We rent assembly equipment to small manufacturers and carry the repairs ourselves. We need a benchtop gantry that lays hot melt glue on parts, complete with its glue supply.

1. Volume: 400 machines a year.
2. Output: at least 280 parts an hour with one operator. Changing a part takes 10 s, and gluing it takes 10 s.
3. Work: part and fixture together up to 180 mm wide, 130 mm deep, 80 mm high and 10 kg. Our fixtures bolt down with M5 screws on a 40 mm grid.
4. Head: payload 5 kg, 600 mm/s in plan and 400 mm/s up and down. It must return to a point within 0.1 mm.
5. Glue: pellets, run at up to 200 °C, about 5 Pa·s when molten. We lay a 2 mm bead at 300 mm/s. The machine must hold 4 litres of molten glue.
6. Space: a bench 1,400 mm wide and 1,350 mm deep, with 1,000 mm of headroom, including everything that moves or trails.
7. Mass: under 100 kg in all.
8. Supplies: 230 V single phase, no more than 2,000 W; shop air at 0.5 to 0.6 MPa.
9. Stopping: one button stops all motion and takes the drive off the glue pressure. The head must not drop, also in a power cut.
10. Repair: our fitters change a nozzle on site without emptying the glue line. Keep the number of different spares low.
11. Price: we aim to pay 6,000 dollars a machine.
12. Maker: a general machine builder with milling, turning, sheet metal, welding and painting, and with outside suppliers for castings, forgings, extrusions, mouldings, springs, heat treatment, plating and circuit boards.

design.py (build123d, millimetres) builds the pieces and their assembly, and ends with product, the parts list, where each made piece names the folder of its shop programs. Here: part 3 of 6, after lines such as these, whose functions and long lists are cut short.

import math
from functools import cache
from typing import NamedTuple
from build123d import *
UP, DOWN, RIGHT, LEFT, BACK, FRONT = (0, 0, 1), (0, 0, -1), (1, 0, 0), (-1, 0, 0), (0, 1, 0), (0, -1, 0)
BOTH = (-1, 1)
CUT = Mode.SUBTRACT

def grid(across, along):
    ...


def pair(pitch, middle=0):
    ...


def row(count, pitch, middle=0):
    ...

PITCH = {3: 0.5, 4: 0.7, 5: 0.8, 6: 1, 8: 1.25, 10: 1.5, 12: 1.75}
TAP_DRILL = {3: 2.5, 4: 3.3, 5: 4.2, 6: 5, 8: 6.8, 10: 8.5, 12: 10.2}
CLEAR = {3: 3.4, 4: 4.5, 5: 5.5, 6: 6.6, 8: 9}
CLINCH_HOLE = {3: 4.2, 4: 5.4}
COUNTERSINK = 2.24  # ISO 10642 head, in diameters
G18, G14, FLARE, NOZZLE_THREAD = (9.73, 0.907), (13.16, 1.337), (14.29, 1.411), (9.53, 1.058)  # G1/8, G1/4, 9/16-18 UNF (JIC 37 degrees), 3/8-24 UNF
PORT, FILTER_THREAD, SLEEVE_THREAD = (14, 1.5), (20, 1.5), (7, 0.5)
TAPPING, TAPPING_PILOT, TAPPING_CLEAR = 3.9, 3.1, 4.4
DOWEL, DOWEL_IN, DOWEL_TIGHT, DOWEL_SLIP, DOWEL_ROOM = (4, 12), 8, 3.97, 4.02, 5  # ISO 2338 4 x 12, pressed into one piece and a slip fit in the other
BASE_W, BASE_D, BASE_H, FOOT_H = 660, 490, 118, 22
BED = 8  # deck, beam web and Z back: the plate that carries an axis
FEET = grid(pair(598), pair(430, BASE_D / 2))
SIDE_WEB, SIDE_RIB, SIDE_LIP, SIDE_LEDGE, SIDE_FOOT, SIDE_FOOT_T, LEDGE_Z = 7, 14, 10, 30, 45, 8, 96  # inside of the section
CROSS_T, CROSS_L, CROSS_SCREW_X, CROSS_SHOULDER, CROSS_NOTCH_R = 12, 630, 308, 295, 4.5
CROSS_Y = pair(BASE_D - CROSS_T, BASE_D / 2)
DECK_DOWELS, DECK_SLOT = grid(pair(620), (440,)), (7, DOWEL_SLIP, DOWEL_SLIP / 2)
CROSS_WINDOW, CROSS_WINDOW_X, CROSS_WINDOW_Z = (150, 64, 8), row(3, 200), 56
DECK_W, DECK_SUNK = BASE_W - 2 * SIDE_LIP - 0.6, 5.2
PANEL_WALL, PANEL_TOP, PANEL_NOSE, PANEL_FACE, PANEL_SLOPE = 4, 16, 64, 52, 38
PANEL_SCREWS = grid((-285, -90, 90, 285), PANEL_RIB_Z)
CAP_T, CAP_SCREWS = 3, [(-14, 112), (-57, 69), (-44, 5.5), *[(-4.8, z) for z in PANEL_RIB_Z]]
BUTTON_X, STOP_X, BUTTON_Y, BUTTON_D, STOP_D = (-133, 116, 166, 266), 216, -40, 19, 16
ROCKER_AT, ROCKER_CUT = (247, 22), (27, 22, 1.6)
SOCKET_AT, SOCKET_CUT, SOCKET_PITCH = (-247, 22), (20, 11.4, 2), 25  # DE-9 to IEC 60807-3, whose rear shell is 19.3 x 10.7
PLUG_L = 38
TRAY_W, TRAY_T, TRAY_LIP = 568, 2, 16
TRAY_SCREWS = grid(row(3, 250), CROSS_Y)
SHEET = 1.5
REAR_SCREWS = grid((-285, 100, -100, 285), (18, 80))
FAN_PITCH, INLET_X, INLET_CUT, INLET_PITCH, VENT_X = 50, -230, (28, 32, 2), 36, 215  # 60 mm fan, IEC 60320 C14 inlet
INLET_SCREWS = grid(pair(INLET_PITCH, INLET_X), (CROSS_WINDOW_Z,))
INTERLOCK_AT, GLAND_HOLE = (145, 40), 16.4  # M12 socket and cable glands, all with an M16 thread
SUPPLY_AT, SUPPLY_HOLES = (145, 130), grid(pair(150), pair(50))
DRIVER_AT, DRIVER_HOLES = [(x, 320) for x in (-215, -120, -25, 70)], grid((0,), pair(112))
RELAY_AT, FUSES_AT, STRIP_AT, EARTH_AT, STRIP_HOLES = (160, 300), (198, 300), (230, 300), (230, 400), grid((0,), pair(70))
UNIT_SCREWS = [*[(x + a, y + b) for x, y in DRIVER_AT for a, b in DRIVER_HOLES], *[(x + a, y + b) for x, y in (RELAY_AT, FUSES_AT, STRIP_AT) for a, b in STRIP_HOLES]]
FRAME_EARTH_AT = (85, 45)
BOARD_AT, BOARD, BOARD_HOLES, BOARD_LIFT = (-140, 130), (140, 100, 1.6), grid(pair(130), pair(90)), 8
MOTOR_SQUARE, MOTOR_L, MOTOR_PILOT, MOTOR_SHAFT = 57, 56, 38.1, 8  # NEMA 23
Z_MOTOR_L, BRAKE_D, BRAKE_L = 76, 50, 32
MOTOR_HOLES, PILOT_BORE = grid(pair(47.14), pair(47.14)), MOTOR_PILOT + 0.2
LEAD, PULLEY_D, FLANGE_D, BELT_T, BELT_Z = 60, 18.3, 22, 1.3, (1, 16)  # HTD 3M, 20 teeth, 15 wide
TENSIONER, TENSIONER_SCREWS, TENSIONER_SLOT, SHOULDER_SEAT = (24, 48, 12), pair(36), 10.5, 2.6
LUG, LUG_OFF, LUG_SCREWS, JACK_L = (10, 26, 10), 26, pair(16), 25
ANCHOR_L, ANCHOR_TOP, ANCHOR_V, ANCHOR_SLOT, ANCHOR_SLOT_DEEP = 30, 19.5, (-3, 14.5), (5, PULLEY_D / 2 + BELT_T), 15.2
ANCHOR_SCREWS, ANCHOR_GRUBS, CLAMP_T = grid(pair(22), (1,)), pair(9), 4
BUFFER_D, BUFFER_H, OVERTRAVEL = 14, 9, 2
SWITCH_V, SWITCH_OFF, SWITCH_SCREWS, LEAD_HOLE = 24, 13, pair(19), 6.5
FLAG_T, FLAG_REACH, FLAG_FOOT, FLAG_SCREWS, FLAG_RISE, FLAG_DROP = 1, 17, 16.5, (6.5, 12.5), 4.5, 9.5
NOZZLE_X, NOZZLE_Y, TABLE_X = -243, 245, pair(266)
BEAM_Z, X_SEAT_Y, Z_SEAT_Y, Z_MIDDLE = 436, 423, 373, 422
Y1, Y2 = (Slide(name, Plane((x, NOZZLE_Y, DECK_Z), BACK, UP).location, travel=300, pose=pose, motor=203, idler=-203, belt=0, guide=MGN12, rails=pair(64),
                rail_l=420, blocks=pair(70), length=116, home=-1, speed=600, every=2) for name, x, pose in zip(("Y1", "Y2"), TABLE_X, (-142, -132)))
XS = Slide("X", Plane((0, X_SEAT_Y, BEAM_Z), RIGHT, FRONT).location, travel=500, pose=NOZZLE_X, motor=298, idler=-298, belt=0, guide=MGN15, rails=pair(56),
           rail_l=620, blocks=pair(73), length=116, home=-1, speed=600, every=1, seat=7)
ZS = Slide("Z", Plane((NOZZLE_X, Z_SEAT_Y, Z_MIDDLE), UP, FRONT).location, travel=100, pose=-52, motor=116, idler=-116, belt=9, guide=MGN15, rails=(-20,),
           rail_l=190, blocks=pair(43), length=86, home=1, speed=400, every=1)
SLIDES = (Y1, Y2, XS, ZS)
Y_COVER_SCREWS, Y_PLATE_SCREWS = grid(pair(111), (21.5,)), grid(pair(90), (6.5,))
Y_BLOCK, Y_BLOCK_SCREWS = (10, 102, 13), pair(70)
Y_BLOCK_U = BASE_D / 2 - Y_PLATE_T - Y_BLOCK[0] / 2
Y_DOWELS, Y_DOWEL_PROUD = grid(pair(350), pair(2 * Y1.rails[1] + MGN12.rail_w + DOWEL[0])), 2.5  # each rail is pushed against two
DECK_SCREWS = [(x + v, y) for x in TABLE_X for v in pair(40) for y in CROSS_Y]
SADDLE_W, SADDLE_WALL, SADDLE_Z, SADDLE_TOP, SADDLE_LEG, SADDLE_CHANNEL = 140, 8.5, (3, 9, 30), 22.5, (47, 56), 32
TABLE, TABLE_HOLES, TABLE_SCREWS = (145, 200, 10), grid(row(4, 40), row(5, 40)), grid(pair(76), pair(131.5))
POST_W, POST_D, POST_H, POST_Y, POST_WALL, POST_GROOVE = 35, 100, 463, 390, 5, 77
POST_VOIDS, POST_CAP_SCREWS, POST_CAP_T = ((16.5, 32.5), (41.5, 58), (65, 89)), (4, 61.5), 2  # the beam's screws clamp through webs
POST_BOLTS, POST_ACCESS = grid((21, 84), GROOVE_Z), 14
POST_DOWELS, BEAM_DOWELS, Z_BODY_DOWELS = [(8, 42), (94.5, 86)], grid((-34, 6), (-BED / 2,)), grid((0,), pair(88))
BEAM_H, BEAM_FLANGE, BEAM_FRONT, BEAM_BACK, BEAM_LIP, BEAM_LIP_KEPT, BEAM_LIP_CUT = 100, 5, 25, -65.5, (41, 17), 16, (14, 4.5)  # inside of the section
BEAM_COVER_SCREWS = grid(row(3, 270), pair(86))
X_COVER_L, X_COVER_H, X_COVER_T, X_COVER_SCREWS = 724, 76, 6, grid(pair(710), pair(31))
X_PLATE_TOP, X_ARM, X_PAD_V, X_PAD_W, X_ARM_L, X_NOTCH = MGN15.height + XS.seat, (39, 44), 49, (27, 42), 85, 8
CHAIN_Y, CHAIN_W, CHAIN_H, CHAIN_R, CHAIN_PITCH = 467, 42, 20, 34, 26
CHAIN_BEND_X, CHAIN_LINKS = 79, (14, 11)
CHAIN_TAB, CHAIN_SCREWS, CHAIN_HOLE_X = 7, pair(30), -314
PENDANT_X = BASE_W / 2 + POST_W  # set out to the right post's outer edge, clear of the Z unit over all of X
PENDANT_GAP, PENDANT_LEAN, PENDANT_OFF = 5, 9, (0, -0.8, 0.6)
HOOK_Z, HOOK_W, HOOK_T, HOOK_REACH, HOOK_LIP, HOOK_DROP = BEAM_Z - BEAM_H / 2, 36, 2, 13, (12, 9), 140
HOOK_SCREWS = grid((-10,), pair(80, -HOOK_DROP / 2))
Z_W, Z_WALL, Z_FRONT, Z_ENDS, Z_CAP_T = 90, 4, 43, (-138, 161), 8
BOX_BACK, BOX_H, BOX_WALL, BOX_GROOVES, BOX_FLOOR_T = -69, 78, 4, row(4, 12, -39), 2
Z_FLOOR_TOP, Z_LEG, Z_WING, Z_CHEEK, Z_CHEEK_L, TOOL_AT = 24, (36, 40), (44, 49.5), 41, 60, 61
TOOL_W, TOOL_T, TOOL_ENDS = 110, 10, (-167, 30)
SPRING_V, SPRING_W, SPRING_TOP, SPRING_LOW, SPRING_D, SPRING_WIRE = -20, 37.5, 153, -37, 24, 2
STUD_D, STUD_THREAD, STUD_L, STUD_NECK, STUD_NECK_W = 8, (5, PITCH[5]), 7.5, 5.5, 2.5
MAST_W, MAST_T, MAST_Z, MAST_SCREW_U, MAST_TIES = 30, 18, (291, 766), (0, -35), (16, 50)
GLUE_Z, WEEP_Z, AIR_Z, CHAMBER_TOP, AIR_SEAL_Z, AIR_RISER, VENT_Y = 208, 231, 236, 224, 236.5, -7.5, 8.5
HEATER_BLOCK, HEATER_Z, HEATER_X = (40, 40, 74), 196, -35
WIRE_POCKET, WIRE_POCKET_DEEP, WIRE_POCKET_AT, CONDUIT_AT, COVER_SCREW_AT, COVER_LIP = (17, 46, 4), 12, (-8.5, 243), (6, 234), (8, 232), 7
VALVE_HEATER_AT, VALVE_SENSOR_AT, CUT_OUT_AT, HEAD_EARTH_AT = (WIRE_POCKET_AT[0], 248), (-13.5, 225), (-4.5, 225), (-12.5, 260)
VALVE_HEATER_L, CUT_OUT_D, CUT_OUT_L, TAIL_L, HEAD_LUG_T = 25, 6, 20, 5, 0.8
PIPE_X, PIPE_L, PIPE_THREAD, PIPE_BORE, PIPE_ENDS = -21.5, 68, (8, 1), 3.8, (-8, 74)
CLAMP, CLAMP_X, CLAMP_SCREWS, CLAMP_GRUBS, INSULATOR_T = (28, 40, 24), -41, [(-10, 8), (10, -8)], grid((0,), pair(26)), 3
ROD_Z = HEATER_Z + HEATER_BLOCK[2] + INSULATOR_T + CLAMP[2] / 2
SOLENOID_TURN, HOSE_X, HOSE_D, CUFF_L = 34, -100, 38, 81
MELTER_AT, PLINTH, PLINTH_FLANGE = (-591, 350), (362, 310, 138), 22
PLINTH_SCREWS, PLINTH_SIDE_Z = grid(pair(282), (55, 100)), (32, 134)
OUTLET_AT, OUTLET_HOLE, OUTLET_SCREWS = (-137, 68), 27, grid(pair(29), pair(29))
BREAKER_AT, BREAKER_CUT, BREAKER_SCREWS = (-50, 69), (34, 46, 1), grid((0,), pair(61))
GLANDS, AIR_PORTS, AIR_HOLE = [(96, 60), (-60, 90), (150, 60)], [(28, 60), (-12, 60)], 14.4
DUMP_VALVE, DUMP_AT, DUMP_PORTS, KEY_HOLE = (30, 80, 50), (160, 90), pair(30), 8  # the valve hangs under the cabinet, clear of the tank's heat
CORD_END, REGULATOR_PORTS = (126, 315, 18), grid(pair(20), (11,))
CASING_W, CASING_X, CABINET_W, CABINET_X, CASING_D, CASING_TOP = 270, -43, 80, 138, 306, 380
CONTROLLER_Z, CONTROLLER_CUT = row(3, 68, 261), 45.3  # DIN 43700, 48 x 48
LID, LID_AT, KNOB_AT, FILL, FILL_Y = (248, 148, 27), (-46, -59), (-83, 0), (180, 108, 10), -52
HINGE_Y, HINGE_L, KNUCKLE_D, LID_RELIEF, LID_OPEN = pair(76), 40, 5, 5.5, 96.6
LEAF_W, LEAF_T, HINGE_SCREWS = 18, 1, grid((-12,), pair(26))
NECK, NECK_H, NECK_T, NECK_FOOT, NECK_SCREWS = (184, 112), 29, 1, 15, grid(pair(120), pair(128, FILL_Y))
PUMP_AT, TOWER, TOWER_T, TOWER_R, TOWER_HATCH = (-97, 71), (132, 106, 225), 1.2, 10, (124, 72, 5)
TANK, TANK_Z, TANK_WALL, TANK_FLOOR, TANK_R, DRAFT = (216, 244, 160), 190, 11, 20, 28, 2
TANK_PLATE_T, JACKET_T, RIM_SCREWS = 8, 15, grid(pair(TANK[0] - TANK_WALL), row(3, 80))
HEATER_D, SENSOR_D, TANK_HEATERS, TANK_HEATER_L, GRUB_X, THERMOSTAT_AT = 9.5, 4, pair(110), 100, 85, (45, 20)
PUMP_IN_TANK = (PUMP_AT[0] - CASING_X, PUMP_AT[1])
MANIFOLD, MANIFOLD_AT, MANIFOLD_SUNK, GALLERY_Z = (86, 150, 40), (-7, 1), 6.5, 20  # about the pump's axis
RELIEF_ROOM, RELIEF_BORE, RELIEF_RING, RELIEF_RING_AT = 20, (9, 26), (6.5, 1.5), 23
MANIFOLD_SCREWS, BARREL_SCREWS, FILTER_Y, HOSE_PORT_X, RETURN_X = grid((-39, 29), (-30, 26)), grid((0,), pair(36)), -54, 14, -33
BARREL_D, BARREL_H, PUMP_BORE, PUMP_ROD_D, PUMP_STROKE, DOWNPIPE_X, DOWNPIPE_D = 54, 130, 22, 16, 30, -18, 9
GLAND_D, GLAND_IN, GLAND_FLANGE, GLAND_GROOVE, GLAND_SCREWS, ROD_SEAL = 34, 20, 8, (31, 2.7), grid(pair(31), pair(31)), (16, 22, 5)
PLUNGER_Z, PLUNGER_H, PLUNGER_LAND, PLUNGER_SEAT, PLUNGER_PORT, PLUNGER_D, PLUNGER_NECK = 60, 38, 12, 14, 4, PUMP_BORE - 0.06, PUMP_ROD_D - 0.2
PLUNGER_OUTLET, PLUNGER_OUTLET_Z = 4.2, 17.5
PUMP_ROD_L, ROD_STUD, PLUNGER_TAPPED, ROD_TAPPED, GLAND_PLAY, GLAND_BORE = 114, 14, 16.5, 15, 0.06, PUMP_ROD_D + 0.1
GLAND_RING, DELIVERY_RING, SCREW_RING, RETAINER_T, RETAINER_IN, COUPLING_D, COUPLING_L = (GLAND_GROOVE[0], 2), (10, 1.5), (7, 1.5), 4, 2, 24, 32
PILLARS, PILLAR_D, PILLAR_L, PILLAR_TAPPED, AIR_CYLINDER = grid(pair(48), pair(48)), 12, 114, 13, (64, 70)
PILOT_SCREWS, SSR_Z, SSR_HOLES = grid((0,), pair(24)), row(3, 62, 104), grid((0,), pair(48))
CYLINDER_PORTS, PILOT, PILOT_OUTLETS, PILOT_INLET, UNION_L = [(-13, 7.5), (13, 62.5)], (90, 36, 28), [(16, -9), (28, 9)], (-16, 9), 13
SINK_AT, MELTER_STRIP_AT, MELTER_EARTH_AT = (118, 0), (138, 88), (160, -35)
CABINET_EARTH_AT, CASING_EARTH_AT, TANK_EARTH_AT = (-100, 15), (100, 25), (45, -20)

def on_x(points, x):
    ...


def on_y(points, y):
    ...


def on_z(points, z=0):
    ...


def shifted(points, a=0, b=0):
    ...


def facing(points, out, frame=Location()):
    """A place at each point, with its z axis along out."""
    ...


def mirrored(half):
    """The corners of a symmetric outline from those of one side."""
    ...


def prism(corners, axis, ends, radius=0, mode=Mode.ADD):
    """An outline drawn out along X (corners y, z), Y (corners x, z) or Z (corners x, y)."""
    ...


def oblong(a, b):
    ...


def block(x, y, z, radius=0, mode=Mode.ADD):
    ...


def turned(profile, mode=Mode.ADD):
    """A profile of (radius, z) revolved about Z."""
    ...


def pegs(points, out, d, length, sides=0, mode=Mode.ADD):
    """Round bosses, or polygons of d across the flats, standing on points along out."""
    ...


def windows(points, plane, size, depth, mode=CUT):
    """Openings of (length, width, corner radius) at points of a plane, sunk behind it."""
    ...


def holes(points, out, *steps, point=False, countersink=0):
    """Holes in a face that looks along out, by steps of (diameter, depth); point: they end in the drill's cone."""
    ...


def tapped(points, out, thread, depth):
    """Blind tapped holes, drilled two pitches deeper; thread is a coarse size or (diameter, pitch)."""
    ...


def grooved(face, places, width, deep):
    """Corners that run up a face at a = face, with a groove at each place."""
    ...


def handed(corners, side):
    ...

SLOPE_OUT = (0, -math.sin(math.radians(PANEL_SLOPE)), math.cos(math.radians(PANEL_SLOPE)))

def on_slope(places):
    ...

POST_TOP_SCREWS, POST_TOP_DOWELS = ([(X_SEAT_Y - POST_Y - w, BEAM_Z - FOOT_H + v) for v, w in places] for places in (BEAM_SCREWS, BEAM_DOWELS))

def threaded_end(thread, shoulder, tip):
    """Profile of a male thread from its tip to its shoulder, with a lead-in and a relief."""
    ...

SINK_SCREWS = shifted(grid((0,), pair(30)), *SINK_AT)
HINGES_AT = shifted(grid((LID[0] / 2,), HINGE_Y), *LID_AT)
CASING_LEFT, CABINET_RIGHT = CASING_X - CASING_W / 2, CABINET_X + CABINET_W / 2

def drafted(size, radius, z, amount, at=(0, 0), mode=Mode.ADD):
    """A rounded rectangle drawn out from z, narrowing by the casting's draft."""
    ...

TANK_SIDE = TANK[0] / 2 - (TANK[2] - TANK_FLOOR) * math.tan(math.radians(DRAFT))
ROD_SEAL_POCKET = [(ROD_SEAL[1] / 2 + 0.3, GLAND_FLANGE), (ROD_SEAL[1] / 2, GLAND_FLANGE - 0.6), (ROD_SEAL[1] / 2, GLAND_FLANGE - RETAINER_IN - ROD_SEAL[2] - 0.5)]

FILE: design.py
def make_pump_gland():
    """The rod seal lies in its top, above the highest place of the plunger's neck."""
    spigot, root, (low, high), bore = (GLAND_D - GLAND_PLAY) / 2, GLAND_GROOVE[0] / 2, pair(GLAND_GROOVE[1], -GLAND_IN / 2), GLAND_BORE / 2
    with BuildPart() as gland:
        turned([(bore, -GLAND_IN), (spigot - 0.5, -GLAND_IN), (spigot, 1 - GLAND_IN), (spigot, low), (root, low), (root, high), (spigot, high), (spigot, 0), (BARREL_D / 2, 0),
                (BARREL_D / 2, GLAND_FLANGE), *ROD_SEAL_POCKET, (bore, ROD_SEAL_POCKET[-1][1])])
        holes(on_z(GLAND_SCREWS, GLAND_FLANGE), UP, (CLEAR[4], GLAND_FLANGE))
    return gland.part


PLUNGER_PROFILE = [(PLUNGER_D / 2 - 0.5, 0), (PLUNGER_D / 2, 0.5), (PLUNGER_D / 2, PLUNGER_LAND), (PLUNGER_NECK / 2, PLUNGER_LAND), (PLUNGER_NECK / 2, PLUNGER_H)]
ROD_LEAD_IN = [(PUMP_ROD_D / 2, PUMP_ROD_L - 2), (PUMP_ROD_D / 2 - 0.7, PUMP_ROD_L)]


def make_plunger():
    """Its own ball opens on the down stroke, when the rod displaces half the swept glue."""
    with BuildPart() as plunger:
        turned([(0, 0), *PLUNGER_PROFILE, (0, PLUNGER_H)])
        holes([(0, 0, PLUNGER_H)], UP, (10, PLUNGER_TAPPED), (TAP_DRILL[10], PLUNGER_H - PLUNGER_SEAT), (PLUNGER_PORT, PLUNGER_H))
        holes([(0, PUMP_ROD_D / 2, PLUNGER_OUTLET_Z)], BACK, (PLUNGER_OUTLET, PUMP_ROD_D))
    return plunger.part


def make_pump_rod():
    with BuildPart() as rod:
        turned([(0, -ROD_STUD), *threaded_end((10, PITCH[10]), 0, -ROD_STUD), (PUMP_ROD_D / 2, 0), *ROD_LEAD_IN, (0, PUMP_ROD_L)])
        tapped([(0, 0, PUMP_ROD_L)], UP, 10, ROD_TAPPED)
        holes([(0, PUMP_ROD_D / 2, PUMP_ROD_L - 28)], BACK, (4.2, PUMP_ROD_D))  # for a tommy bar
    return rod.part


def make_pillar():
    with BuildPart() as pillar:
        pegs([(0, 0, 0)], UP, PILLAR_D, PILLAR_L, sides=6)
        tapped([(0, 0, 0)], DOWN, 6, PILLAR_TAPPED)
        tapped([(0, 0, PILLAR_L)], UP, 6, PILLAR_TAPPED)
    return pillar.part


# ================================================================ bought pieces
SCREW_KINDS = {"Cap screw": "ISO4762", "Button screw": "ISO7380", "Countersunk screw": "ISO10642", "Set screw": "ISO4026", "Tapping screw": "TAPPING"}


def screw_size(name):
    kind, size = name.rsplit(" ", 1)
    return (kind, *map(float, size.lstrip("M").split("x")))


def make_screw(name):
    kind, d, length = screw_size(name)
    r, tip = d / 2, min(0.12 * d, 0.6)
    shank = [(0, -length), (r - tip, -length), (r, tip - length)]
    with BuildPart() as screw:
        if kind == "Cap screw":
            head, top, key = {3: 5.5, 4: 7, 5: 8.5, 6: 10, 8: 13}[d] / 2, d, {3: 2.5, 4: 3, 5: 4, 6: 5, 8: 6}[d]
            turned([*shank, (r, 0), (head, 0), (head, 0.9 * d), (head - 0.08 * d, top), (0, top)])
        elif kind == "Button screw":
            head, top, key = 0.95 * d, 0.55 * d, {3: 2, 4: 2.5, 5: 3}[d]
            turned([*shank, (r, 0), (head, 0), (head, 0.15 * top), (0.8 * head, 0.55 * top), (0.45 * head, top), (0, top)])
        elif kind == "Countersunk screw":
            top, key = 0, {3: 2, 4: 2.5, 5: 3}[d]
            turned([*shank, (r, r - COUNTERSINK * r), (COUNTERSINK * r, 0), (0, 0)])
        elif kind == "Set screw":
            top, key = 0, d / 2
            turned([*shank, (r, 0), (0, 0)])
        else:
            head, top, key = 0.95 * d, 0.8 * d, 0
            turned([(0, -length), (0.1 * d, -length), (r, 0.8 * d - length), (r, 0), (head, 0), (head, 0.55 * top), (0.65 * head, top), (0, top)])
            for size in ((d, 0.2 * d), (0.2 * d, d)):
                block(pair(size[0]), pair(size[1]), (top / 2, top), mode=CUT)
        if key:
            pegs([(0, 0, top)], DOWN, key, 0.4 * d, sides=6, mode=CUT)
    return screw.part


def make_round(*steps, bore=0):
    """A stack along z of (diameter, from, to), with a fourth figure for the sides of a polygon."""
    with BuildPart() as part:
        for d, low, high, *sides in steps:
            pegs([(0, 0, low)], UP, d, high - low, *sides)
        if bore:
            low, high = min(s[1] for s in steps), max(s[2] for s in steps)
            pegs([(0, 0, low)], UP, bore, high - low, mode=CUT)
    return part.part


def make_o_ring(bore, cord):
    with BuildPart() as ring:
        Torus((bore + cord) / 2, cord / 2)
    return ring.part


def make_ball(d):
    with BuildPart() as ball:
        Sphere(d / 2)
    return ball.part


def make_foot():
    with BuildPart() as foot:
        turned([(3.3, 0), (21, 0), (21, -6), (17, -FOOT_H, 3), (7, -FOOT_H), (7, -8), (3.3, -8)])
    return foot.part


def make_hole_plug(d, wall, bush=False):
    """A plug, or an open bush for cables, with two latches that catch behind the wall."""
    r, tip = d / 2 - 0.05, -wall - 3
    inner = r - 1.2
    with BuildPart() as plug:
        turned([(inner, -wall), (r + 0.45, -wall), (r - 0.4, tip), (inner, tip)])
        block(pair(2 * d), pair(5), (tip, 0), mode=Mode.INTERSECT)
        turned([(inner, 1), (r + 1, 1), (r + 1.5, 0), (r, 0), (r, tip + 1), (r - 0.4, tip), (inner, tip)])
        for y in pair(6):
            block(pair(2 * d), pair(1, y), (tip, 0), mode=CUT)
        if not bush:
            pegs([(0, 0, 0)], UP, d, 1)
    return plug.part


def make_lip_seal(bore, outer, high):
    """A U-cup with its heel on z = 0. The lips point down, and are drawn free, a little into rod and bore."""
    inside, outside = bore / 2, outer / 2
    lip = (outside - inside) / 3
    with BuildPart() as seal:
        turned([(inside, 0), (outside, 0), (outside, -high / 2), (outside + 0.2, -high), (outside - lip / 2, -high), (outside - lip, -high / 2),
                (inside + lip, -high / 2), (inside + lip / 2, -high), (inside - 0.2, -high), (inside, -high / 2)])
    return seal.part


def make_clinch_nut(size):
    body, high = {3: (6.3, 1.5), 4: (7.9, 2)}[size]
    return make_round((CLINCH_HOLE[size], -0.9, 0), (body, 0, high), bore=size)


def make_mains_plug():
    with BuildPart() as plug:
        turned([(0, 0), (6, 0), (8, 22), (18, 34, 4), (18, 54, 1), (0, 54)])
        pegs(on_z(grid(pair(19), (0,)), 54), UP, 4.8, 19)
    return plug.part


def make_motor(length=MOTOR_L, brake=False):
    half = MOTOR_SQUARE / 2
    with BuildPart() as motor:
        block(pair(MOTOR_SQUARE), pair(MOTOR_SQUARE), (-length, 0), 4)
        windows(grid(pair(MOTOR_SQUARE), pair(MOTOR_SQUARE)), Plane.XY.offset(-5), (19, 19, 4.5), length)
        pegs([(0, 0, 0)], UP, MOTOR_PILOT, 1.6)
        block((-half - 6, -half), pair(16), (2 - MOTOR_L, 12 - MOTOR_L))  # keyed socket
        if brake:
            pegs([(0, 0, -length)], DOWN, BRAKE_D, BRAKE_L)
        holes(on_z(MOTOR_HOLES), UP, (5, 5))
        holes([(0, 0, 1.6)], UP, (MOTOR_SHAFT + 0.06, length - 6))
        pegs([(0, 0, 13.95 - length)], UP, 30.4, length - 25.9, mode=CUT)
    return motor.part


def make_rotor(length=MOTOR_L):
    with BuildPart() as rotor:
        turned([(0, 12 - length), (4, 12 - length), (4, 14 - length), (15, 14 - length), (15, -12), (4, -12), (4, 20.5), (3.5, 21), (0, 21)])
        block((3.5, 5), pair(8), (2.5, 21), mode=CUT)
    return rotor.part


def make_pulley():
    with BuildPart() as pulley:
        turned([(4.01, -6), (8, -6), (8, -0.5), (FLANGE_D / 2, -0.5), (FLANGE_D / 2, 0.5), (PULLEY_D / 2, 0.5), (PULLEY_D / 2, 16.5), (FLANGE_D / 2, 16.5), (FLANGE_D / 2, 17.5), (4.01, 17.5)])
        pegs([Vector(PULLEY_D / 2 - 0.3, 0, 0.5).rotate(Axis.Z, 18 * k) for k in range(20)], UP, 1.8, 16, mode=CUT)
        holes([(8, 0, -3.2)], RIGHT, (3, 6))
    return pulley.part


def make_belt(s):
    with BuildPart() as belt:
        for d, mode in ((PULLEY_D + 2 * BELT_T, Mode.ADD), (PULLEY_D, CUT)):
            windows([((s.motor + s.idler) / 2, 0)], Plane.XY.offset(BELT_Z[1]), (s.motor - s.idler + d, d, d / 2), BELT_Z[1] - BELT_Z[0], mode)
    return belt.part


def make_clamp_plate():
    with BuildPart() as plate:
        block(pair(ANCHOR_L), (PULLEY_D / 2 - CLAMP_T, PULLEY_D / 2), BELT_Z)
        pegs([(u, PULLEY_D / 2 - 0.3, BELT_Z[0]) for u in row(10, 3)], UP, 1.8, BELT_Z[1], mode=CUT)
    return plate.part


def rail_section(g, play=0):
    side, top = g.rail_w / 2 + play, g.rail_h + play
    return mirrored([(side, 0), *grooved(side, [g.rail_h - 2.5], 2.6, 1), (side, top)])


def make_rail(s):
    with BuildPart() as rail:
        prism(rail_section(s.guide), "X", pair(s.rail_l))
        holes([(u, 0, s.guide.rail_h) for u in s.rail_holes], UP, (6, 4.5), (3.5, s.guide.rail_h))
    return rail.part


def make_rail_block(g):
    with BuildPart() as runner:
        block(pair(g.block_l - 13), pair(g.block_w), (g.rail_h - 5, g.height))
        block(pair(g.block_l), pair(g.block_w - 1), (g.rail_h - 5, g.height - 0.5))  # end caps with wipers
        prism(rail_section(g, 0.04), "X", pair(g.block_l), mode=CUT)
        holes(on_z(g.holes, g.height), UP, (3, 4))
    return runner.part


def make_home_switch():
    with BuildPart() as switch:
        block(pair(7), pair(25), (0, 3), 2)
        block(pair(7), pair(12.6), (3, 15))
        block(pair(7), pair(5), (6, 15), mode=CUT)
        holes(on_z(grid((0,), SWITCH_SCREWS), 3), UP, (3.2, 3))
    return switch.part


def make_shoulder_screw():
    with BuildPart() as screw:
        turned([(0, -33.5), (2.5, -33.5), (2.5, -25), (2.995, -25), (2.995, 0), (4, 0), (4, 2.8), (0, 2.8)])
        pegs([(0, 0, 2.8)], DOWN, 3, 2, sides=6, mode=CUT)
    return screw.part


def make_button():
    with BuildPart() as button:
        turned([(0, -26), (8.5, -26), (8.5, -13), (BUTTON_D / 2, -13), (BUTTON_D / 2, 0), (11, 0), (11, 0.6), (9, 2), (7.6, 2), (7.6, 1), (7.2, 1), (7.2, 2.2), (0, 2.2)])
    return button.part


def make_mushroom():
    with BuildPart() as head:
        turned([(0, 11), (10, 11), (15, 15), (15, 23, 3), (8, 25), (0, 25)])
    return head.part


def make_rocker_case():
    width, high, r = ROCKER_CUT
    with BuildPart() as case:
        block(pair(31), pair(26), (0, 2.5), 1.5)
        block(pair(width - 0.2), pair(high - 0.2), (-20, 0), r + 0.2)
        prism(mirrored([(width / 2 - 0.2, -PANEL_WALL - 5), (width / 2 + 0.5, -PANEL_WALL - 0.05)]), "Y", pair(8))  # spring catches
        for side in BOTH:
            block((side * (width / 2 - 2.2), side * (width / 2 - 1.1)), pair(10), (-16, 0), mode=CUT)
        block(pair(22), pair(18), (0.5, 2.5), mode=CUT)
    return case.part


def make_rocker():
    with BuildPart() as rocker:
        prism([(-11, 0.5), (11, 0.5), (11, 7), (0, 4), (-11, 3)], "Y", pair(18))
    return rocker.part


def make_socket():
    with BuildPart() as socket:
        block(pair(31), pair(12.6), (0, 1), 1)
        block(pair(19.3), pair(10.7), (-8, 0), 2.2)
        block(pair(16.4), pair(8), (1, 6.5), 2.5)
        holes(on_z(grid(pair(SOCKET_PITCH), (0,)), 1), UP, (3.2, 1))
    return socket.part


def make_jack_post():
    with BuildPart() as post:
        add(make_round((3, -5, 0), (4.7, 0, 5, 6)))
        holes([(0, 0, 5)], UP, (3, 4))
    return post.part


def make_interlock_socket():
    with BuildPart() as socket:
        add(make_round((16, -10, 0), (19, 0, 3, 6), (15, 3, 13)))
        holes([(0, 0, 13)], UP, (12, 9))
    return socket.part


def make_plug():
    """Moulded DE-9 plug with two thumb screws; z = 0 is its front."""
    with BuildPart() as plug:
        prism(mirrored([(16.5, 0), (16.5, 13, 2), (9.5, 14), (9, 25, 3), (5.5, 28)]), "Y", pair(15))
        block(pair(17.6), pair(9.2), (-4.8, 0), 3)
        block(pair(16.4), pair(8), (-4.8, 0.6), 2.5, CUT)
        pegs(on_z(grid(pair(SOCKET_PITCH), (0,)), 12), UP, 5.6, 19)
        holes(on_z(grid(pair(SOCKET_PITCH), (0,)), 31), UP, (3, 1.5))
        pegs([(0, 0, 28)], UP, 7, PLUG_L - 28)
        for z, d in zip(row(4, 2.5, 31.75), (10.5, 10, 9.5, 9)):  # ribs of the strain relief
            pegs([(0, 0, z)], UP, d, 1.5)
    return plug.part


def make_box_unit(size, screws=(), flange=0):
    """A cased unit on z = 0, with or without a flange at each end along y."""
    width, length, high = size
    with BuildPart() as unit:
        block(pair(width), pair(length - 2 * flange), (0, high), 1.5)
        if flange:
            block(pair(width), pair(length), (0, 3), 1.5)
        if screws:
            holes(on_z(screws), DOWN, (CLEAR[4], high))
    return unit.part


def make_supply():
    with BuildPart() as supply:
        block(pair(215), pair(115), (0, 30), 1)
        block((-107.5, -93), pair(100), (16, 30), mode=CUT)
        for y in row(10, 9.5):
            block((-107, -93), pair(1.2, y), (16, 24))
        windows(grid((45,), row(7, 7)), Plane.XY.offset(30), (46, 4, 2), 1)
        holes(on_z(SUPPLY_HOLES), DOWN, (4, 6))
    return supply.part


def make_driver():
    with BuildPart() as driver:
        block(pair(75), pair(120), (0, 3), 2)
        block(pair(75), pair(102), (3, 34), 1.5)
        for y in pair(56):
            block((37.5, 45), pair(32, y), (12, 24))  # keyed plugs: signals, and power with motor
        for x in row(6, 11):
            block(pair(5, x), pair(102), (28, 34), mode=CUT)
        holes(on_z(DRIVER_HOLES, 3), UP, (4.5, 3))
    return driver.part


def make_terminal_strip():
    with BuildPart() as strip:
        block(pair(24), pair(80), (0, 3), 1.5)
        block(pair(24), pair(60), (3, 11))
        for y in row(7, 9.8):
            block(pair(24), pair(1.2, y), (11, 18))
        holes(on_z(STRIP_HOLES, 3), UP, (4.5, 3))
    return strip.part


def make_earth_lug():
    with BuildPart() as lug:
        block((-5, 14), pair(9), (0, 1), 4)
        holes([(0, 0, 1)], UP, (4.3, 1))
    return lug.part


def make_head_earth_lug():
    with BuildPart() as lug:
        block((-3.2, 9), pair(6.4), (0, HEAD_LUG_T), 3)
        holes([(0, 0, HEAD_LUG_T)], UP, (3.2, HEAD_LUG_T))
    return lug.part


def make_knurled(d, low, high, *steps, bore=0):
    """A knurled disc on a stack of other steps."""
    with BuildPart() as part:
        add(make_round((d, low, high), *steps, bore=bore))
        with Locations((0, 0, (low + high) / 2)), PolarLocations(d / 2, 20):
            Box(0.8, 0.8, high - low, rotation=(0, 0, 45), mode=CUT)
    return part.part


def make_standoff():
    with BuildPart() as standoff:
        pegs([(0, 0, 0)], UP, 5.5, BOARD_LIFT, sides=6)
        pegs([(0, 0, 0)], DOWN, 3, 4)
        holes([(0, 0, BOARD_LIFT)], UP, (3, 6))
    return standoff.part


def make_fan():
    with BuildPart() as fan:
        block(pair(60), pair(60), (-15, 0), 4)
        pegs([(0, 0, 0)], DOWN, 57, 15, mode=CUT)
        pegs([(0, 0, -1)], DOWN, 26, 13)
        with Locations((0, 0, -7.5)), PolarLocations(20.5, 7):
            Box(17, 1, 12, rotation=(40, 0, 0))
        holes(on_z(grid(pair(FAN_PITCH), pair(FAN_PITCH))), UP, (TAPPING_PILOT, 15))
    return fan.part


def make_inlet():
    with BuildPart() as inlet:
        block(pair(45), pair(35), (0, 3), 6)
        block(pair(INLET_CUT[0] - 0.6), pair(INLET_CUT[1] - 0.6), (-22, 0), 2.5)
        prism(mirrored([(12, -4), (12, 7), (7, 12)]), "Z", (-14, 3), mode=CUT)
        block(pair(22), (-14, -6), (3, 4))
        holes(on_z(grid(pair(INLET_PITCH), (0,)), 3), UP, (CLEAR[3], 3))
    return inlet.part


def make_drag_chain():
    """It lies along x with the middle of its loop at the origin."""
    def run(r, ends):
        return [(ends[0], -r), *[(r * math.sin(a), -r * math.cos(a)) for a in (k * math.pi / 4 for k in range(5))], (ends[1], r)]

    def band(half, ends):
        return run(CHAIN_R + half, ends) + run(CHAIN_R - half, ends)[::-1]

    ends = [-n * CHAIN_PITCH for n in CHAIN_LINKS]
    pivots = [(-k * CHAIN_PITCH, s * CHAIN_R) for s, n in zip(BOTH, CHAIN_LINKS) for k in range(n)]
    with BuildPart() as chain:
        prism(band(CHAIN_H / 2, ends), "Y", pair(CHAIN_W))
        prism(band(CHAIN_H / 2 - 2.5, ends), "Y", pair(CHAIN_W - 10), mode=CUT)
        for side in BOTH:
            with BuildSketch(Plane.XZ.offset(side * CHAIN_W / 2)) as seams:
                with Locations(*pivots):
                    Circle(CHAIN_H / 2 - 0.6)
                    Circle(CHAIN_H / 2 - 1.4, mode=CUT)
                with Locations(*shifted(pivots, -CHAIN_H / 4)):
                    Rectangle(CHAIN_H / 2, CHAIN_H, mode=CUT)
                with Locations(*pivots, *run(CHAIN_R, ends)[2:5]):
                    Circle(2.2)
            extrude(seams.sketch, -side, mode=CUT)
        for s, n, end in zip(BOTH, CHAIN_LINKS, ends):
            floor = s * CHAIN_R - CHAIN_H / 2
            windows([(-k * CHAIN_PITCH, 0) for k in range(1, n)], Plane.XY.offset(floor + CHAIN_H), (12, CHAIN_W - 10, 0), CHAIN_H)
            block((end - 2 * CHAIN_TAB, end), pair(CHAIN_W), (floor, floor + 2.5))
            holes(on_z(grid((end - CHAIN_TAB,), CHAIN_SCREWS), floor), DOWN, (CLEAR[4], 2.5))
    return chain.part


PENDANT_SIDE = [(38, 0, 7), (40, 98, 45), (53, 122, 22), (52, 197, 7)]
PENDANT_SHAPE = [*PENDANT_SIDE, (0, 203, 250), *handed(PENDANT_SIDE, -1)[::-1]]
PENDANT_KEYS = [(grid(row(4, 15.5), row(4, 11.5, 43)), (13, 9.5, 1.5)), (grid(row(4, 15.5), row(3, 14, 87)), (13, 11.5, 2)), (grid(pair(46.5), (116,)), (13, 11, 2)), ([(0, 116)], (20, 11, 2))]
PENDANT_FACE, PENDANT_BACK, HANDLE_UNDER = 16, -14, 213


def make_pendant_front():
    with BuildPart() as shell:
        prism(PENDANT_SHAPE, "Z", (-4, PENDANT_FACE))
        fillet(shell.edges().group_by(Axis.Z)[-1], 6)
        windows([(0, 159)], Plane.XY.offset(PENDANT_FACE), (70, 54, 1.5), 3)
        windows([(0, 71)], Plane.XY.offset(PENDANT_FACE), (64, 106, 2), 1)
        windows([(0, 3)], Plane.XZ, (17.6, 9.2, 3), 5)  # socket for its lead
    return shell.part


def make_pendant_back():
    with BuildPart() as shell:
        prism(PENDANT_SHAPE, "Z", (PENDANT_BACK, -4))
        fillet(shell.edges().group_by(Axis.Z)[0], 6)
        prism(mirrored([(34, 190), (31, HANDLE_UNDER + 7, 9)]), "Z", (PENDANT_BACK, PENDANT_BACK + 8))
        prism(mirrored([(24, 202.5), (23, HANDLE_UNDER, 4)]), "Z", (PENDANT_BACK, PENDANT_BACK + 8), mode=CUT)
    return shell.part


def make_keypad():
    with BuildPart() as pad:
        block(pair(64), pair(106, 71), (0, 0.3), 2)
        for places, size in PENDANT_KEYS:
            windows(places, Plane.XY.offset(1.8), size, 1.5, Mode.ADD)
    return pad.part


def make_solenoid():
    """3/2 valve with its outlet at the origin, below; the coil lies toward -x."""
    with BuildPart() as valve:
        block(pair(44), pair(22), (0, 35), 1)
        holes([(0, 0, 0)], DOWN, (G18[0], 7), (5, 18))
        holes([(8, 0, 35), (-9, 0, 35)], UP, (G18[0], 7), (5, 18))
        pegs([(-2, 0, 17)], RIGHT, 5, 12, mode=CUT)
        holes(on_y(grid(pair(25), (9,)), -11), FRONT, (4.3, 22))
    return valve.part


def make_solenoid_coil():
    with BuildPart() as coil:
        block((-44, -22), pair(22), (0, 35), 1.5)
        block((-74, -45.5), pair(22), (5, 34), 2.5)
        pegs([(-44, 0, 19)], LEFT, 18, 2)
    return coil.part


def make_coil_plug():
    with BuildPart() as plug:
        block((-73, -46), pair(21), (34, 63), 2.5)
        pegs([(-46, 0, 55)], RIGHT, 14, 10)
        pegs([(-36, 0, 55)], RIGHT, 14, 7, sides=6)
    return plug.part


def make_elbow():
    """Swivel nut toward +x, flare cone upward."""
    with BuildPart() as elbow:
        block((-7, 18), pair(14), (-7, 7), 3)
        pegs([(0, 0, 0)], UP, 13, 13)
        pegs([(0, 0, 13)], UP, FLARE[0], 10)
        pegs([(18, 0, 0)], RIGHT, 19, 17, sides=6)
        holes([(35, 0, 0)], RIGHT, (FLARE[0], 10), (7, 38))
        holes([(0, 0, 23)], UP, (7.2, 27))
    return elbow.part


def make_hose_nut():
    """z = 0 lies on the end of the flare."""
    with BuildPart() as nut:
        pegs([(0, 0, -9)], UP, 19, 14, sides=6)
        pegs([(0, 0, 5)], UP, 15, 5)
        holes([(0, 0, -9)], DOWN, (FLARE[0], 9), (7, 19))
    return nut.part


def make_hose_cuff():
    with BuildPart() as cuff:
        turned([(3.5, 10), (HOSE_D / 2, 10, 7), (HOSE_D / 2, CUFF_L), (3.5, CUFF_L)])
    return cuff.part


def make_star_knob():
    with BuildPart() as knob:
        turned([(0, -12), (4, -12), (4, 0), (10, 0), (10, 10), (21, 11), (21, 23, 4), (0, 23)])
        pegs([Vector(23, 0, 9).rotate(Axis.Z, 360 / 7 * k) for k in range(7)], UP, 12, 15, mode=CUT)
    return knob.part


def make_controller():
    with BuildPart() as controller:
        block(pair(48), pair(48), (0, 8), 2)
        block(pair(44.8), pair(44.8), (-80, 0), 1)
        windows([(0, 5)], Plane.XY.offset(8), (38, 27, 1), 0.5)
        pegs(on_z(grid(row(4, 9), (-14,)), 8), UP, 6, 0.6)
    return controller.part


def make_controller_clip():
    with BuildPart() as clip:
        block(pair(52), pair(56), (-10, 0), 2)
        block(pair(44.8), pair(44.8), (-10, 0), 1, CUT)
    return clip.part


def make_outlet():
    with BuildPart() as outlet:
        block(pair(38), pair(38), (0, 3), 4)
        pegs([(0, 0, -16)], UP, OUTLET_HOLE - 0.6, 30)
        holes([(0, 0, 14)], UP, (21, 2))
        holes([(0, 0, 12), *[Vector(6.5, 0, 12).rotate(Axis.Z, 45 * k) for k in range(8)]], UP, (2.5, 8))
        holes(on_z(OUTLET_SCREWS, 3), UP, (3.3, 3))
    return outlet.part


def make_breaker():
    with BuildPart() as breaker:
        block(pair(36), pair(70), (-42, 0), 1.5)
        block(pair(BREAKER_CUT[0] - 0.6), pair(BREAKER_CUT[1] - 0.6), (0, 12), 1.5)
        windows([(0, 0)], Plane.XY.offset(12), (24, 34, 1), 2)
        prism([(-7, 10), (9, 10), (12, 22), (6, 23)], "X", (-2, 6))
        block((-10, -4), (-14, -8), (10, 13))
        holes(on_z(BREAKER_SCREWS), UP, (3, 8))
    return breaker.part


def make_gauge():
    with BuildPart() as gauge:
        turned([(0, -34), (5, -34), (5, -24), (20, -24), (20, 0), (22, 0), (22, 3), (20.5, 4.5), (17.4, 4.5), (17.4, 2), (18, 2), (18, 1), (0, 1)])
    return gauge.part


def make_gauge_dial():
    with BuildPart() as dial:
        pegs([(0, 0, 1)], UP, 36, 1)
        pegs([(0, 0, 2)], UP, 4, 1.5)
        with Locations((0, 0, 2)):
            with PolarLocations(15, 11, -45, 297):
                Box(4, 0.6, 0.6, mode=CUT)
            with PolarLocations(5, 1, 225):
                Box(18, 1.2, 2)
    return dial.part


def make_regulator():
    with BuildPart() as regulator:
        block(pair(40), pair(40), (-48, 0), 4)
        turned([(0, 0), (15, 0), (15, 11), (13.5, 11), (12.5, 34, 2), (0, 34)])
        pegs([Vector(13.6, 0, 16).rotate(Axis.Z, 30 * k) for k in range(12)], UP, 3, 18, mode=CUT)
        holes(on_z(REGULATOR_PORTS, -48), DOWN, (G14[0], 10))
    return regulator.part


def make_jacket():
    """It stands on the plinth, and is cut away at the manifold and the heaters."""
    low, high = PLINTH[2] - TANK_Z, TANK[2] - 0.5
    less = (TANK[2] - high) * math.tan(math.radians(DRAFT))
    with BuildPart() as jacket:
        for by, mode in ((JACKET_T - less, Mode.ADD), (-less, CUT)):
            drafted((TANK[0] + 2 * by, TANK[1] + 2 * by), TANK_R + by, high, low - high, mode=mode)
        for x, y in (((0, 150), pair(140)), ((-150, 60), (-5, 150))):
            block(x, y, (low, TANK_FLOOR + 2), mode=CUT)
    return jacket.part


def make_tank_blanket():
    """It lies on the tank plate, and keeps its heat from the casing's top, the leads and the air cylinder."""
    with BuildPart() as blanket:
        block(pair(TANK[0] + 2 * JACKET_T), pair(TANK[1] + 2 * JACKET_T), (0, JACKET_T), TANK_R + JACKET_T)
        windows([(0, FILL_Y)], Plane.XY.offset(JACKET_T), (NECK[0] + 4, NECK[1] + 2 * NECK_FOOT + 2, 5), JACKET_T)
        holes(on_z(shifted(PILLARS, *PUMP_IN_TANK), JACKET_T), UP, (PILLAR_D + 4, JACKET_T))
        holes(on_z([PUMP_IN_TANK], JACKET_T), UP, (COUPLING_D + 2, JACKET_T))
    return blanket.part


def make_filter():
    """Plug, screen and drain cock in one."""
    with BuildPart() as unit:
        turned([(0, 44), (4, 44), (5, 40), (5, 32), (9, 32), (9, 0), (FILTER_THREAD[0] / 2, 0), (FILTER_THREAD[0] / 2, -10), (7, -10), (7, -52), (6, -52), (6, -14), (0, -14)])
        pegs([(0, 0, 0)], UP, 27, 10, sides=6)
        pegs([(0, 0, 26)], UP, 19, 8, sides=6)
        holes([(0, 7, z) for z in row(5, 6, -33)], BACK, (4, 14))
    return unit.part

def make_relief_valve():
    """Its hexagon seats on the manifold, and its nose seals in a bore by a ring."""
    nose, deep = RELIEF_BORE
    with BuildPart() as valve:
        add(make_round((nose - 0.05, 0.5 - deep, -8.5), (PORT[0], -8.5, 0), (19, 0, 12, 6), (8, 12, 24)))
        turned(oblong((RELIEF_RING[0] / 2, nose), pair(2, -RELIEF_RING_AT)), CUT)
    return valve.part


def make_hinge_base():
    """The leaf that lies flat, with two knuckles and the pin, whose axis is y."""
    r, knuckle = KNUCKLE_D / 2, HINGE_L / 4
    with BuildPart() as base:
        block((-LEAF_W, -r - 0.3), pair(HINGE_L), (-r, LEAF_T - r))
        for y in (-HINGE_L / 2, knuckle):
            block((-KNUCKLE_D, 0), (y, y + knuckle), (-r, LEAF_T - r))
            pegs([(0, y, 0)], BACK, KNUCKLE_D - 0.1, knuckle)
        pegs([(0, -HINGE_L / 2, 0)], BACK, r, HINGE_L)
        holes(on_z(HINGE_SCREWS, -r), DOWN, (2.3, LEAF_T))
    return base.part


def make_hinge_leaf():
    r, knuckle = KNUCKLE_D / 2, HINGE_L / 2 - 0.2
    with BuildPart() as leaf:
        block((-r, LEAF_T - r), pair(HINGE_L), (r + 0.3, LEAF_W))
        block((-r, LEAF_T - r), pair(knuckle), (0, KNUCKLE_D))
        pegs([(0, -knuckle / 2, 0)], BACK, KNUCKLE_D - 0.1, knuckle)
        pegs([(0, -knuckle / 2, 0)], BACK, r + 0.06, knuckle, mode=CUT)
    return leaf.part


def make_rod_coupling():
    """A ball inside lets its socket shift 1 and tilt 5 degrees on its stud."""
    with BuildPart() as coupling:
        add(make_round((10, -12, 0), (17, 0, 6, 6), (COUPLING_D, 6, COUPLING_L - 8), (19, COUPLING_L - 8, COUPLING_L, 6)))
        holes([(0, 0, COUPLING_L)], UP, (10, ROD_TAPPED))
    return coupling.part


def make_air_cylinder():
    square, high = AIR_CYLINDER
    with BuildPart() as cylinder:
        block(pair(square), pair(square), (0, high), 6)
        for side in BOTH:  # reed switches
            block((side * square / 2, side * (square / 2 + 4)), pair(8), pair(22, high / 2 + side * PUMP_STROKE / 2))
        pegs([(0, 0, 14)], UP, 50, PUMP_STROKE + 12, mode=CUT)
        holes([(0, 0, 0)], DOWN, (PUMP_ROD_D + 0.1, 15))
        holes(on_z(PILLARS), DOWN, (CLEAR[6], high))
        holes(on_z(PILOT_SCREWS, high), UP, (4, 9))
        holes(on_x(CYLINDER_PORTS, square / 2), RIGHT, (G18[0], 7))
    return cylinder.part


PILOT_PORTS = on_z([*PILOT_OUTLETS, PILOT_INLET], PILOT[2])


def make_reversing_valve():
    with BuildPart() as valve:
        add(make_box_unit(PILOT, PILOT_SCREWS))
        holes(PILOT_PORTS, UP, (G18[0], 7))
    return valve.part


def make_heat_sink():
    with BuildPart() as sink:
        block((-5, 5), pair(50), (0, 200))
        for y in row(6, 9.6):
            block((-17, -5), pair(2, y), (0, 200))
        holes(on_z(shifted(SINK_SCREWS, -SINK_AT[0], -SINK_AT[1])), DOWN, (TAPPING_PILOT, 12))
        holes([(5, 0, z + dz) for z in SSR_Z for _, dz in SSR_HOLES], RIGHT, (4, 8))
    return sink.part


# ================================================================ places
def frame(origin, x_way, z_way):
    return Plane(origin, x_way, z_way).location


def copies(piece, places):
    return [place * piece for place in places]


OVER = Rot(180, 0, 0)
BASE = Pos(0, 0, FOOT_H)
TRAY = Pos(0, 0, FOOT_H + SIDE_FOOT_T)  # its upper face
REAR = frame((0, BASE_D, FOOT_H), LEFT, BACK)
INTERLOCK = REAR * Pos(*INTERLOCK_AT, SHEET)
PANEL = frame((0, -PANEL_FACE, FOOT_H), RIGHT, FRONT)
POSTS = [Pos(side * BASE_W / 2, POST_Y, FOOT_H) for side in BOTH]
BUTTONS, STOP = facing(on_slope(BUTTON_X), SLOPE_OUT, BASE), facing(on_slope([STOP_X]), SLOPE_OUT, BASE)[0]
MOTORS, IDLERS = [s.bed * Pos(s.motor, s.belt) for s in SLIDES], [s.bed * Pos(s.idler, s.belt) for s in SLIDES]
ANCHORS = [s.carriage * Pos(0, s.belt) for s in SLIDES]
FLAGS = [s.carriage * Rot(0, 0, 90 + 90 * s.home) * Pos(-s.length / 2, SWITCH_V, s.guide.height + FLAG_RISE) for s in SLIDES]
Y_ENDS = [s.bed * Rot(0, 0, turn) for s in (Y1, Y2) for turn in (180, 0)]
Z_CAPS = [ZS.bed * frame((Z_ENDS[0], 0, 0), FRONT, LEFT), ZS.bed * frame((Z_ENDS[1], 0, 0), BACK, RIGHT)]
BOX = ZS.bed * Pos(Z_ENDS[1] - BOX_H, 0, 0)
TOOL = ZS.carriage * Pos(0, 0, TOOL_AT)
TOOL_FACE_Y = Z_SEAT_Y - TOOL_AT - TOOL_T
MAST = Pos(NOZZLE_X - TOOL_W / 2, TOOL_FACE_Y, MAST_Z[0])
VALVE = Pos(NOZZLE_X, NOZZLE_Y, 0)
VALVE_BRACKET = Pos(NOZZLE_X, TOOL_FACE_Y, ROD_Z)
HEATER_TOP, HEATER_LEFT, HEATER_FRONT = HEATER_Z + HEATER_BLOCK[2], HEATER_X - HEATER_BLOCK[0] / 2, -HEATER_BLOCK[1] / 2
ROD_CLAMP = VALVE * Pos(CLAMP_X, 0, HEATER_TOP + INSULATOR_T)
SOLENOID = VALVE * Pos(PIPE_X, 0, HEATER_TOP + PIPE_L) * Rot(0, 0, SOLENOID_TURN)
HOOK = Pos(PENDANT_X, POST_Y, HOOK_Z)
PENDANT = HOOK * Pos(0, -PENDANT_GAP, 0) * Rot(90 - PENDANT_LEAN, 0, 0) * Pos(0, -HANDLE_UNDER, -PENDANT_BACK)
PLUGS = [PANEL * Pos(*SOCKET_AT, 6), PENDANT * frame((0, 0, 3), RIGHT, FRONT)]
MELTER = Pos(*MELTER_AT, 0)
PLINTH_TOP, PLINTH_FRONT = MELTER * Pos(0, 0, PLINTH[2]), MELTER * frame((0, -PLINTH[1] / 2, 0), RIGHT, FRONT)
GLAND_PLACES, AIR_PLACES = (facing(on_y(ports, PLINTH[1] / 2), BACK, MELTER) for ports in (GLANDS, AIR_PORTS))
DUMP = PLINTH_TOP * Pos(*DUMP_AT, -SHEET) * OVER
CONTROLLERS = [MELTER * frame((CABINET_X, -CASING_D / 2, z), RIGHT, FRONT) for z in CONTROLLER_Z]
TANK_PLACE, PUMP, HOOD = MELTER * Pos(CASING_X, 0, TANK_Z), MELTER * Pos(*PUMP_AT, TANK_Z), MELTER * Pos(*PUMP_AT, CASING_TOP)
MANIFOLD_PLACE = PUMP * Pos(0, 0, -MANIFOLD[2])
MANIFOLD_LEFT, MANIFOLD_ENDS = MANIFOLD_AT[0] - MANIFOLD[0] / 2, pair(MANIFOLD[1], MANIFOLD_AT[1])
RELIEF = MANIFOLD_PLACE * frame((MANIFOLD_LEFT, 0, GALLERY_Z), BACK, LEFT)
PILLAR_Z = TANK[2] + TANK_PLATE_T
CYLINDER = PUMP * Pos(0, 0, PILLAR_Z + PILLAR_L)
PILOT_PLACE = CYLINDER * Pos(0, 0, AIR_CYLINDER[1])
UNIONS = [*facing(on_x(CYLINDER_PORTS, AIR_CYLINDER[0] / 2), RIGHT, CYLINDER), *facing(PILOT_PORTS, UP, PILOT_PLACE)]
COUPLING_Z = PLUNGER_Z + PLUNGER_H + PUMP_ROD_L
ROD_END = COUPLING_Z + COUPLING_L - PILLAR_Z - PILLAR_L
NIPPLES = [VALVE * frame((HEATER_LEFT, 0, GLUE_Z), BACK, LEFT), MANIFOLD_PLACE * frame((HOSE_PORT_X, MANIFOLD_ENDS[1], GALLERY_Z), RIGHT, BACK)]
HOSE_ENDS = [VALVE * Pos(HOSE_X, 0, GLUE_Z + 23), NIPPLES[1] * Pos(0, 0, 20)]
CONDUIT = VALVE * frame((HEATER_LEFT, *CONDUIT_AT), BACK, LEFT)
VALVE_HEATER, VALVE_SENSOR, CUT_OUT, HEAD_EARTH = (VALVE * frame((HEATER_X + x, HEATER_FRONT + WIRE_POCKET_DEEP, z), RIGHT, FRONT)
                                                   for x, z in (VALVE_HEATER_AT, VALVE_SENSOR_AT, CUT_OUT_AT, HEAD_EARTH_AT))
BALANCE = ZS.carriage * frame((SPRING_LOW + STUD_D / 2, SPRING_V, SPRING_W), BACK, RIGHT)
TANK_SOCKETS = facing(on_x(grid((*TANK_HEATERS, 0), (TANK_FLOOR / 2,)), TANK_SIDE), RIGHT, TANK_PLACE)
THERMOSTAT = TANK_PLACE * Pos(*THERMOSTAT_AT) * OVER
LID_PLACE = MELTER * Pos(*LID_AT, CASING_TOP + LID[2])
HINGES = [MELTER * Pos(*at, CASING_TOP + KNUCKLE_D / 2) for at in HINGES_AT]
SSRS = [PLINTH_TOP * frame((SINK_AT[0] + 5, SINK_AT[1], z), BACK, RIGHT) for z in SSR_Z]


def wall_place(x, side):
    return PLINTH_TOP * frame((x, side * CASING_D / 2, 0), (side, 0, 0), (0, -side, 0))


def side_place(x):
    return PLINTH_TOP * frame((x, 0, 0), BACK, RIGHT)


EARTH_LUGS = [TRAY * Pos(*EARTH_AT), PLINTH_TOP * Pos(*MELTER_EARTH_AT) * Rot(0, 0, 90), side_place(CABINET_RIGHT - CABINET_W) * Pos(*CABINET_EARTH_AT),
              wall_place(CASING_X, 1) * Pos(*CASING_EARTH_AT, SHEET), TANK_PLACE * Pos(*TANK_EARTH_AT) * OVER,
              BASE * frame((FRAME_EARTH_AT[0], BASE_D - CROSS_T, FRAME_EARTH_AT[1]), UP, FRONT)]


# Each dowel by the piece that it is pressed into, and its place on that piece's face
DOWELS = {"Deck": [place for s in (Y1, Y2) for place in facing(on_z(Y_DOWELS, Y_DOWEL_PROUD + DOWEL_IN - DOWEL[1]), UP, s.bed)],
          "Side members": facing(on_z(DECK_DOWELS, BASE_H - BED), UP, BASE),
          "Post left": facing(on_x(POST_DOWELS + POST_TOP_DOWELS, 0), RIGHT, POSTS[0]),
          "Post right": facing(on_x(POST_DOWELS + POST_TOP_DOWELS, 0), LEFT, POSTS[1]),
          "X carriage": facing(on_z(Z_BODY_DOWELS, X_PAD_W[1]), UP, XS.carriage)}


def dowels_in(piece):
    owners = [owner for owner, places in DOWELS.items() for _ in places]
    return [f"Dowel-{n}" for n, owner in enumerate(owners, 1) if owner == piece]


def seated(ball, hole):
    return math.sqrt(ball ** 2 - hole ** 2) / 2


# ---------------------------------------------------------------- every screwed joint: its screw, the body that carries it, and the heads' places
# Set screws, the screws of the moving axes, and the threads of needle, spring posts and pump rod are set with thread locker.
SCREWS = {}


def fasten(joint, screw, points, out, place, body="frame"):
    SCREWS.setdefault(joint, (screw, body, []))[2].extend(facing(points, out, place))


fasten("cross top", "Cap screw M5x16", on_z(grid(pair(2 * CROSS_SCREW_X), CROSS_Y), BASE_H - BED - 6), UP, BASE)
fasten("cross bottom", "Cap screw M5x16", on_z(grid(pair(2 * CROSS_SCREW_X), CROSS_Y)), DOWN, BASE)
fasten("feet", "Cap screw M6x16", on_z(FEET, -8), DOWN, BASE)
fasten("front panel", "Cap screw M5x20", on_y(PANEL_SCREWS, CROSS_T), BACK, BASE)
fasten("deck", "Cap screw M5x12", on_z(DECK_SCREWS, BASE_H - DECK_SUNK), UP, BASE)
fasten("tray", "Button screw M4x8", on_z(TRAY_SCREWS, -TRAY_T), DOWN, TRAY)
fasten("supply", "Button screw M4x6", on_z(shifted(SUPPLY_HOLES, *SUPPLY_AT), -TRAY_T), DOWN, TRAY)
fasten("electrics", "Button screw M4x8", on_z(UNIT_SCREWS, 3), UP, TRAY)
fasten("earth", "Button screw M4x6", on_z([EARTH_AT], 1), UP, TRAY)
fasten("board", "Button screw M3x6", on_z(shifted(BOARD_HOLES, *BOARD_AT), BOARD_LIFT + BOARD[2]), UP, TRAY)
fasten("rear panel", "Button screw M4x10", on_z(REAR_SCREWS, SHEET), UP, REAR)
fasten("fan", "Tapping screw 3.9x9.5", on_z(grid(pair(FAN_PITCH), pair(FAN_PITCH, CROSS_WINDOW_Z)), SHEET), UP, REAR)
fasten("inlet", "Button screw M3x10", on_z(INLET_SCREWS, SHEET + 3), UP, REAR)
for side, post in zip(BOTH, POSTS):
    fasten("end caps", "Button screw M3x10", on_x(CAP_SCREWS, side * (BASE_W / 2 + CAP_T)), (side, 0, 0), BASE)
    fasten(f"post {side}", "Cap screw M8x16", on_x(POST_BOLTS, side * POST_WALL), (side, 0, 0), post)
    fasten(f"beam {side}", "Button screw M4x45", on_x(POST_TOP_SCREWS, side * POST_W), (side, 0, 0), post)
    fasten("post caps", "Button screw M3x8", on_z(grid((side * POST_W / 2,), POST_CAP_SCREWS), POST_H + POST_CAP_T), UP, post)
    fasten("plinth sides", "Tapping screw 3.9x9.5", on_x(PLINTH_SCREWS, side * PLINTH[0] / 2), (side, 0, 0), MELTER)
for s, motor, idler, anchor, flag, bed, top in zip(SLIDES, MOTORS, IDLERS, ANCHORS, FLAGS, ("frame", "frame", "frame", "X"), (SADDLE_TOP, SADDLE_TOP, X_PLATE_TOP, Z_FLOOR_TOP)):
    fasten(f"{s.name} rails", f"Cap screw M3x{s.guide.rail_h + 2}", on_z(s.rail_screws, s.guide.rail_h - 4.5), UP, s.bed, bed)
    fasten(f"{s.name} motor", "Cap screw M4x12", on_z(MOTOR_HOLES, -BED - 5), DOWN, motor, bed)
    fasten(f"{s.name} pulley", "Set screw M3x4", [(7.5, 0, -3.2)], RIGHT, motor, f"{s.name} motor")
    fasten(f"{s.name} tensioner", "Cap screw M4x20", on_z(grid((0,), TENSIONER_SCREWS), -BED - TENSIONER[2]), DOWN, idler, bed)
    fasten(f"{s.name} lug", "Cap screw M3x16", on_z(grid((LUG_OFF,), LUG_SCREWS), -BED - LUG[2]), DOWN, idler, bed)
    fasten(f"{s.name} jack", f"Cap screw M4x{JACK_L}", [(TENSIONER[0] / 2 + JACK_L, 0, -BED - LUG[2] / 2)], RIGHT, idler, bed)
    fasten(f"{s.name} switch", "Cap screw M3x8", on_z(shifted(grid((0,), SWITCH_SCREWS), *s.switch), 3), UP, s.bed, bed)
    fasten(f"{s.name} buffers", "Cap screw M5x16", on_z(s.buffers, BUFFER_H), UP, s.bed, bed)
    fasten(f"{s.name} clamp", "Set screw M3x8", on_y(grid(ANCHOR_GRUBS, (sum(BELT_Z) / 2,)), PULLEY_D / 2 - CLAMP_T - 8), FRONT, anchor, s.name)
    fasten(f"{s.name} anchor", f"Countersunk screw M3x{12 if s is ZS else 10}", on_z(ANCHOR_SCREWS, top), UP, anchor, s.name)
    fasten(f"{s.name} blocks", f"Cap screw M3x{s.seat + 3}", on_z(s.block_screws, s.guide.height + s.seat), UP, s.carriage, s.name)
    fasten(f"{s.name} flag", "Button screw M3x6", on_x(grid(FLAG_SCREWS, (0,)), -FLAG_T), LEFT, flag, s.name)
for end in Y_ENDS:
    fasten("end blocks", "Cap screw M4x20", on_z(grid((Y_BLOCK_U,), Y_BLOCK_SCREWS), Y_BLOCK[2]), UP, end)
    fasten("end plates", "Countersunk screw M4x12", on_x(Y_PLATE_SCREWS, BASE_D / 2), RIGHT, end)
    fasten("Y covers", "Countersunk screw M3x10", on_x(Y_COVER_SCREWS, BASE_D / 2), RIGHT, end)
for s in (Y1, Y2):
    fasten(f"{s.name} table", "Cap screw M4x12", on_z(TABLE_SCREWS, SADDLE_Z[2] + TABLE[2] - 5), UP, s.carriage, s.name)
fasten("beam back", "Button screw M3x6", on_z(BEAM_COVER_SCREWS, BEAM_BACK - SHEET), DOWN, XS.bed)
fasten("X cover", "Button screw M4x12", on_z(X_COVER_SCREWS, X_SEAT_Y - POST_Y + X_COVER_T), UP, XS.bed)
fasten("hook", "Button screw M4x8", on_y(HOOK_SCREWS, -HOOK_T), FRONT, HOOK)
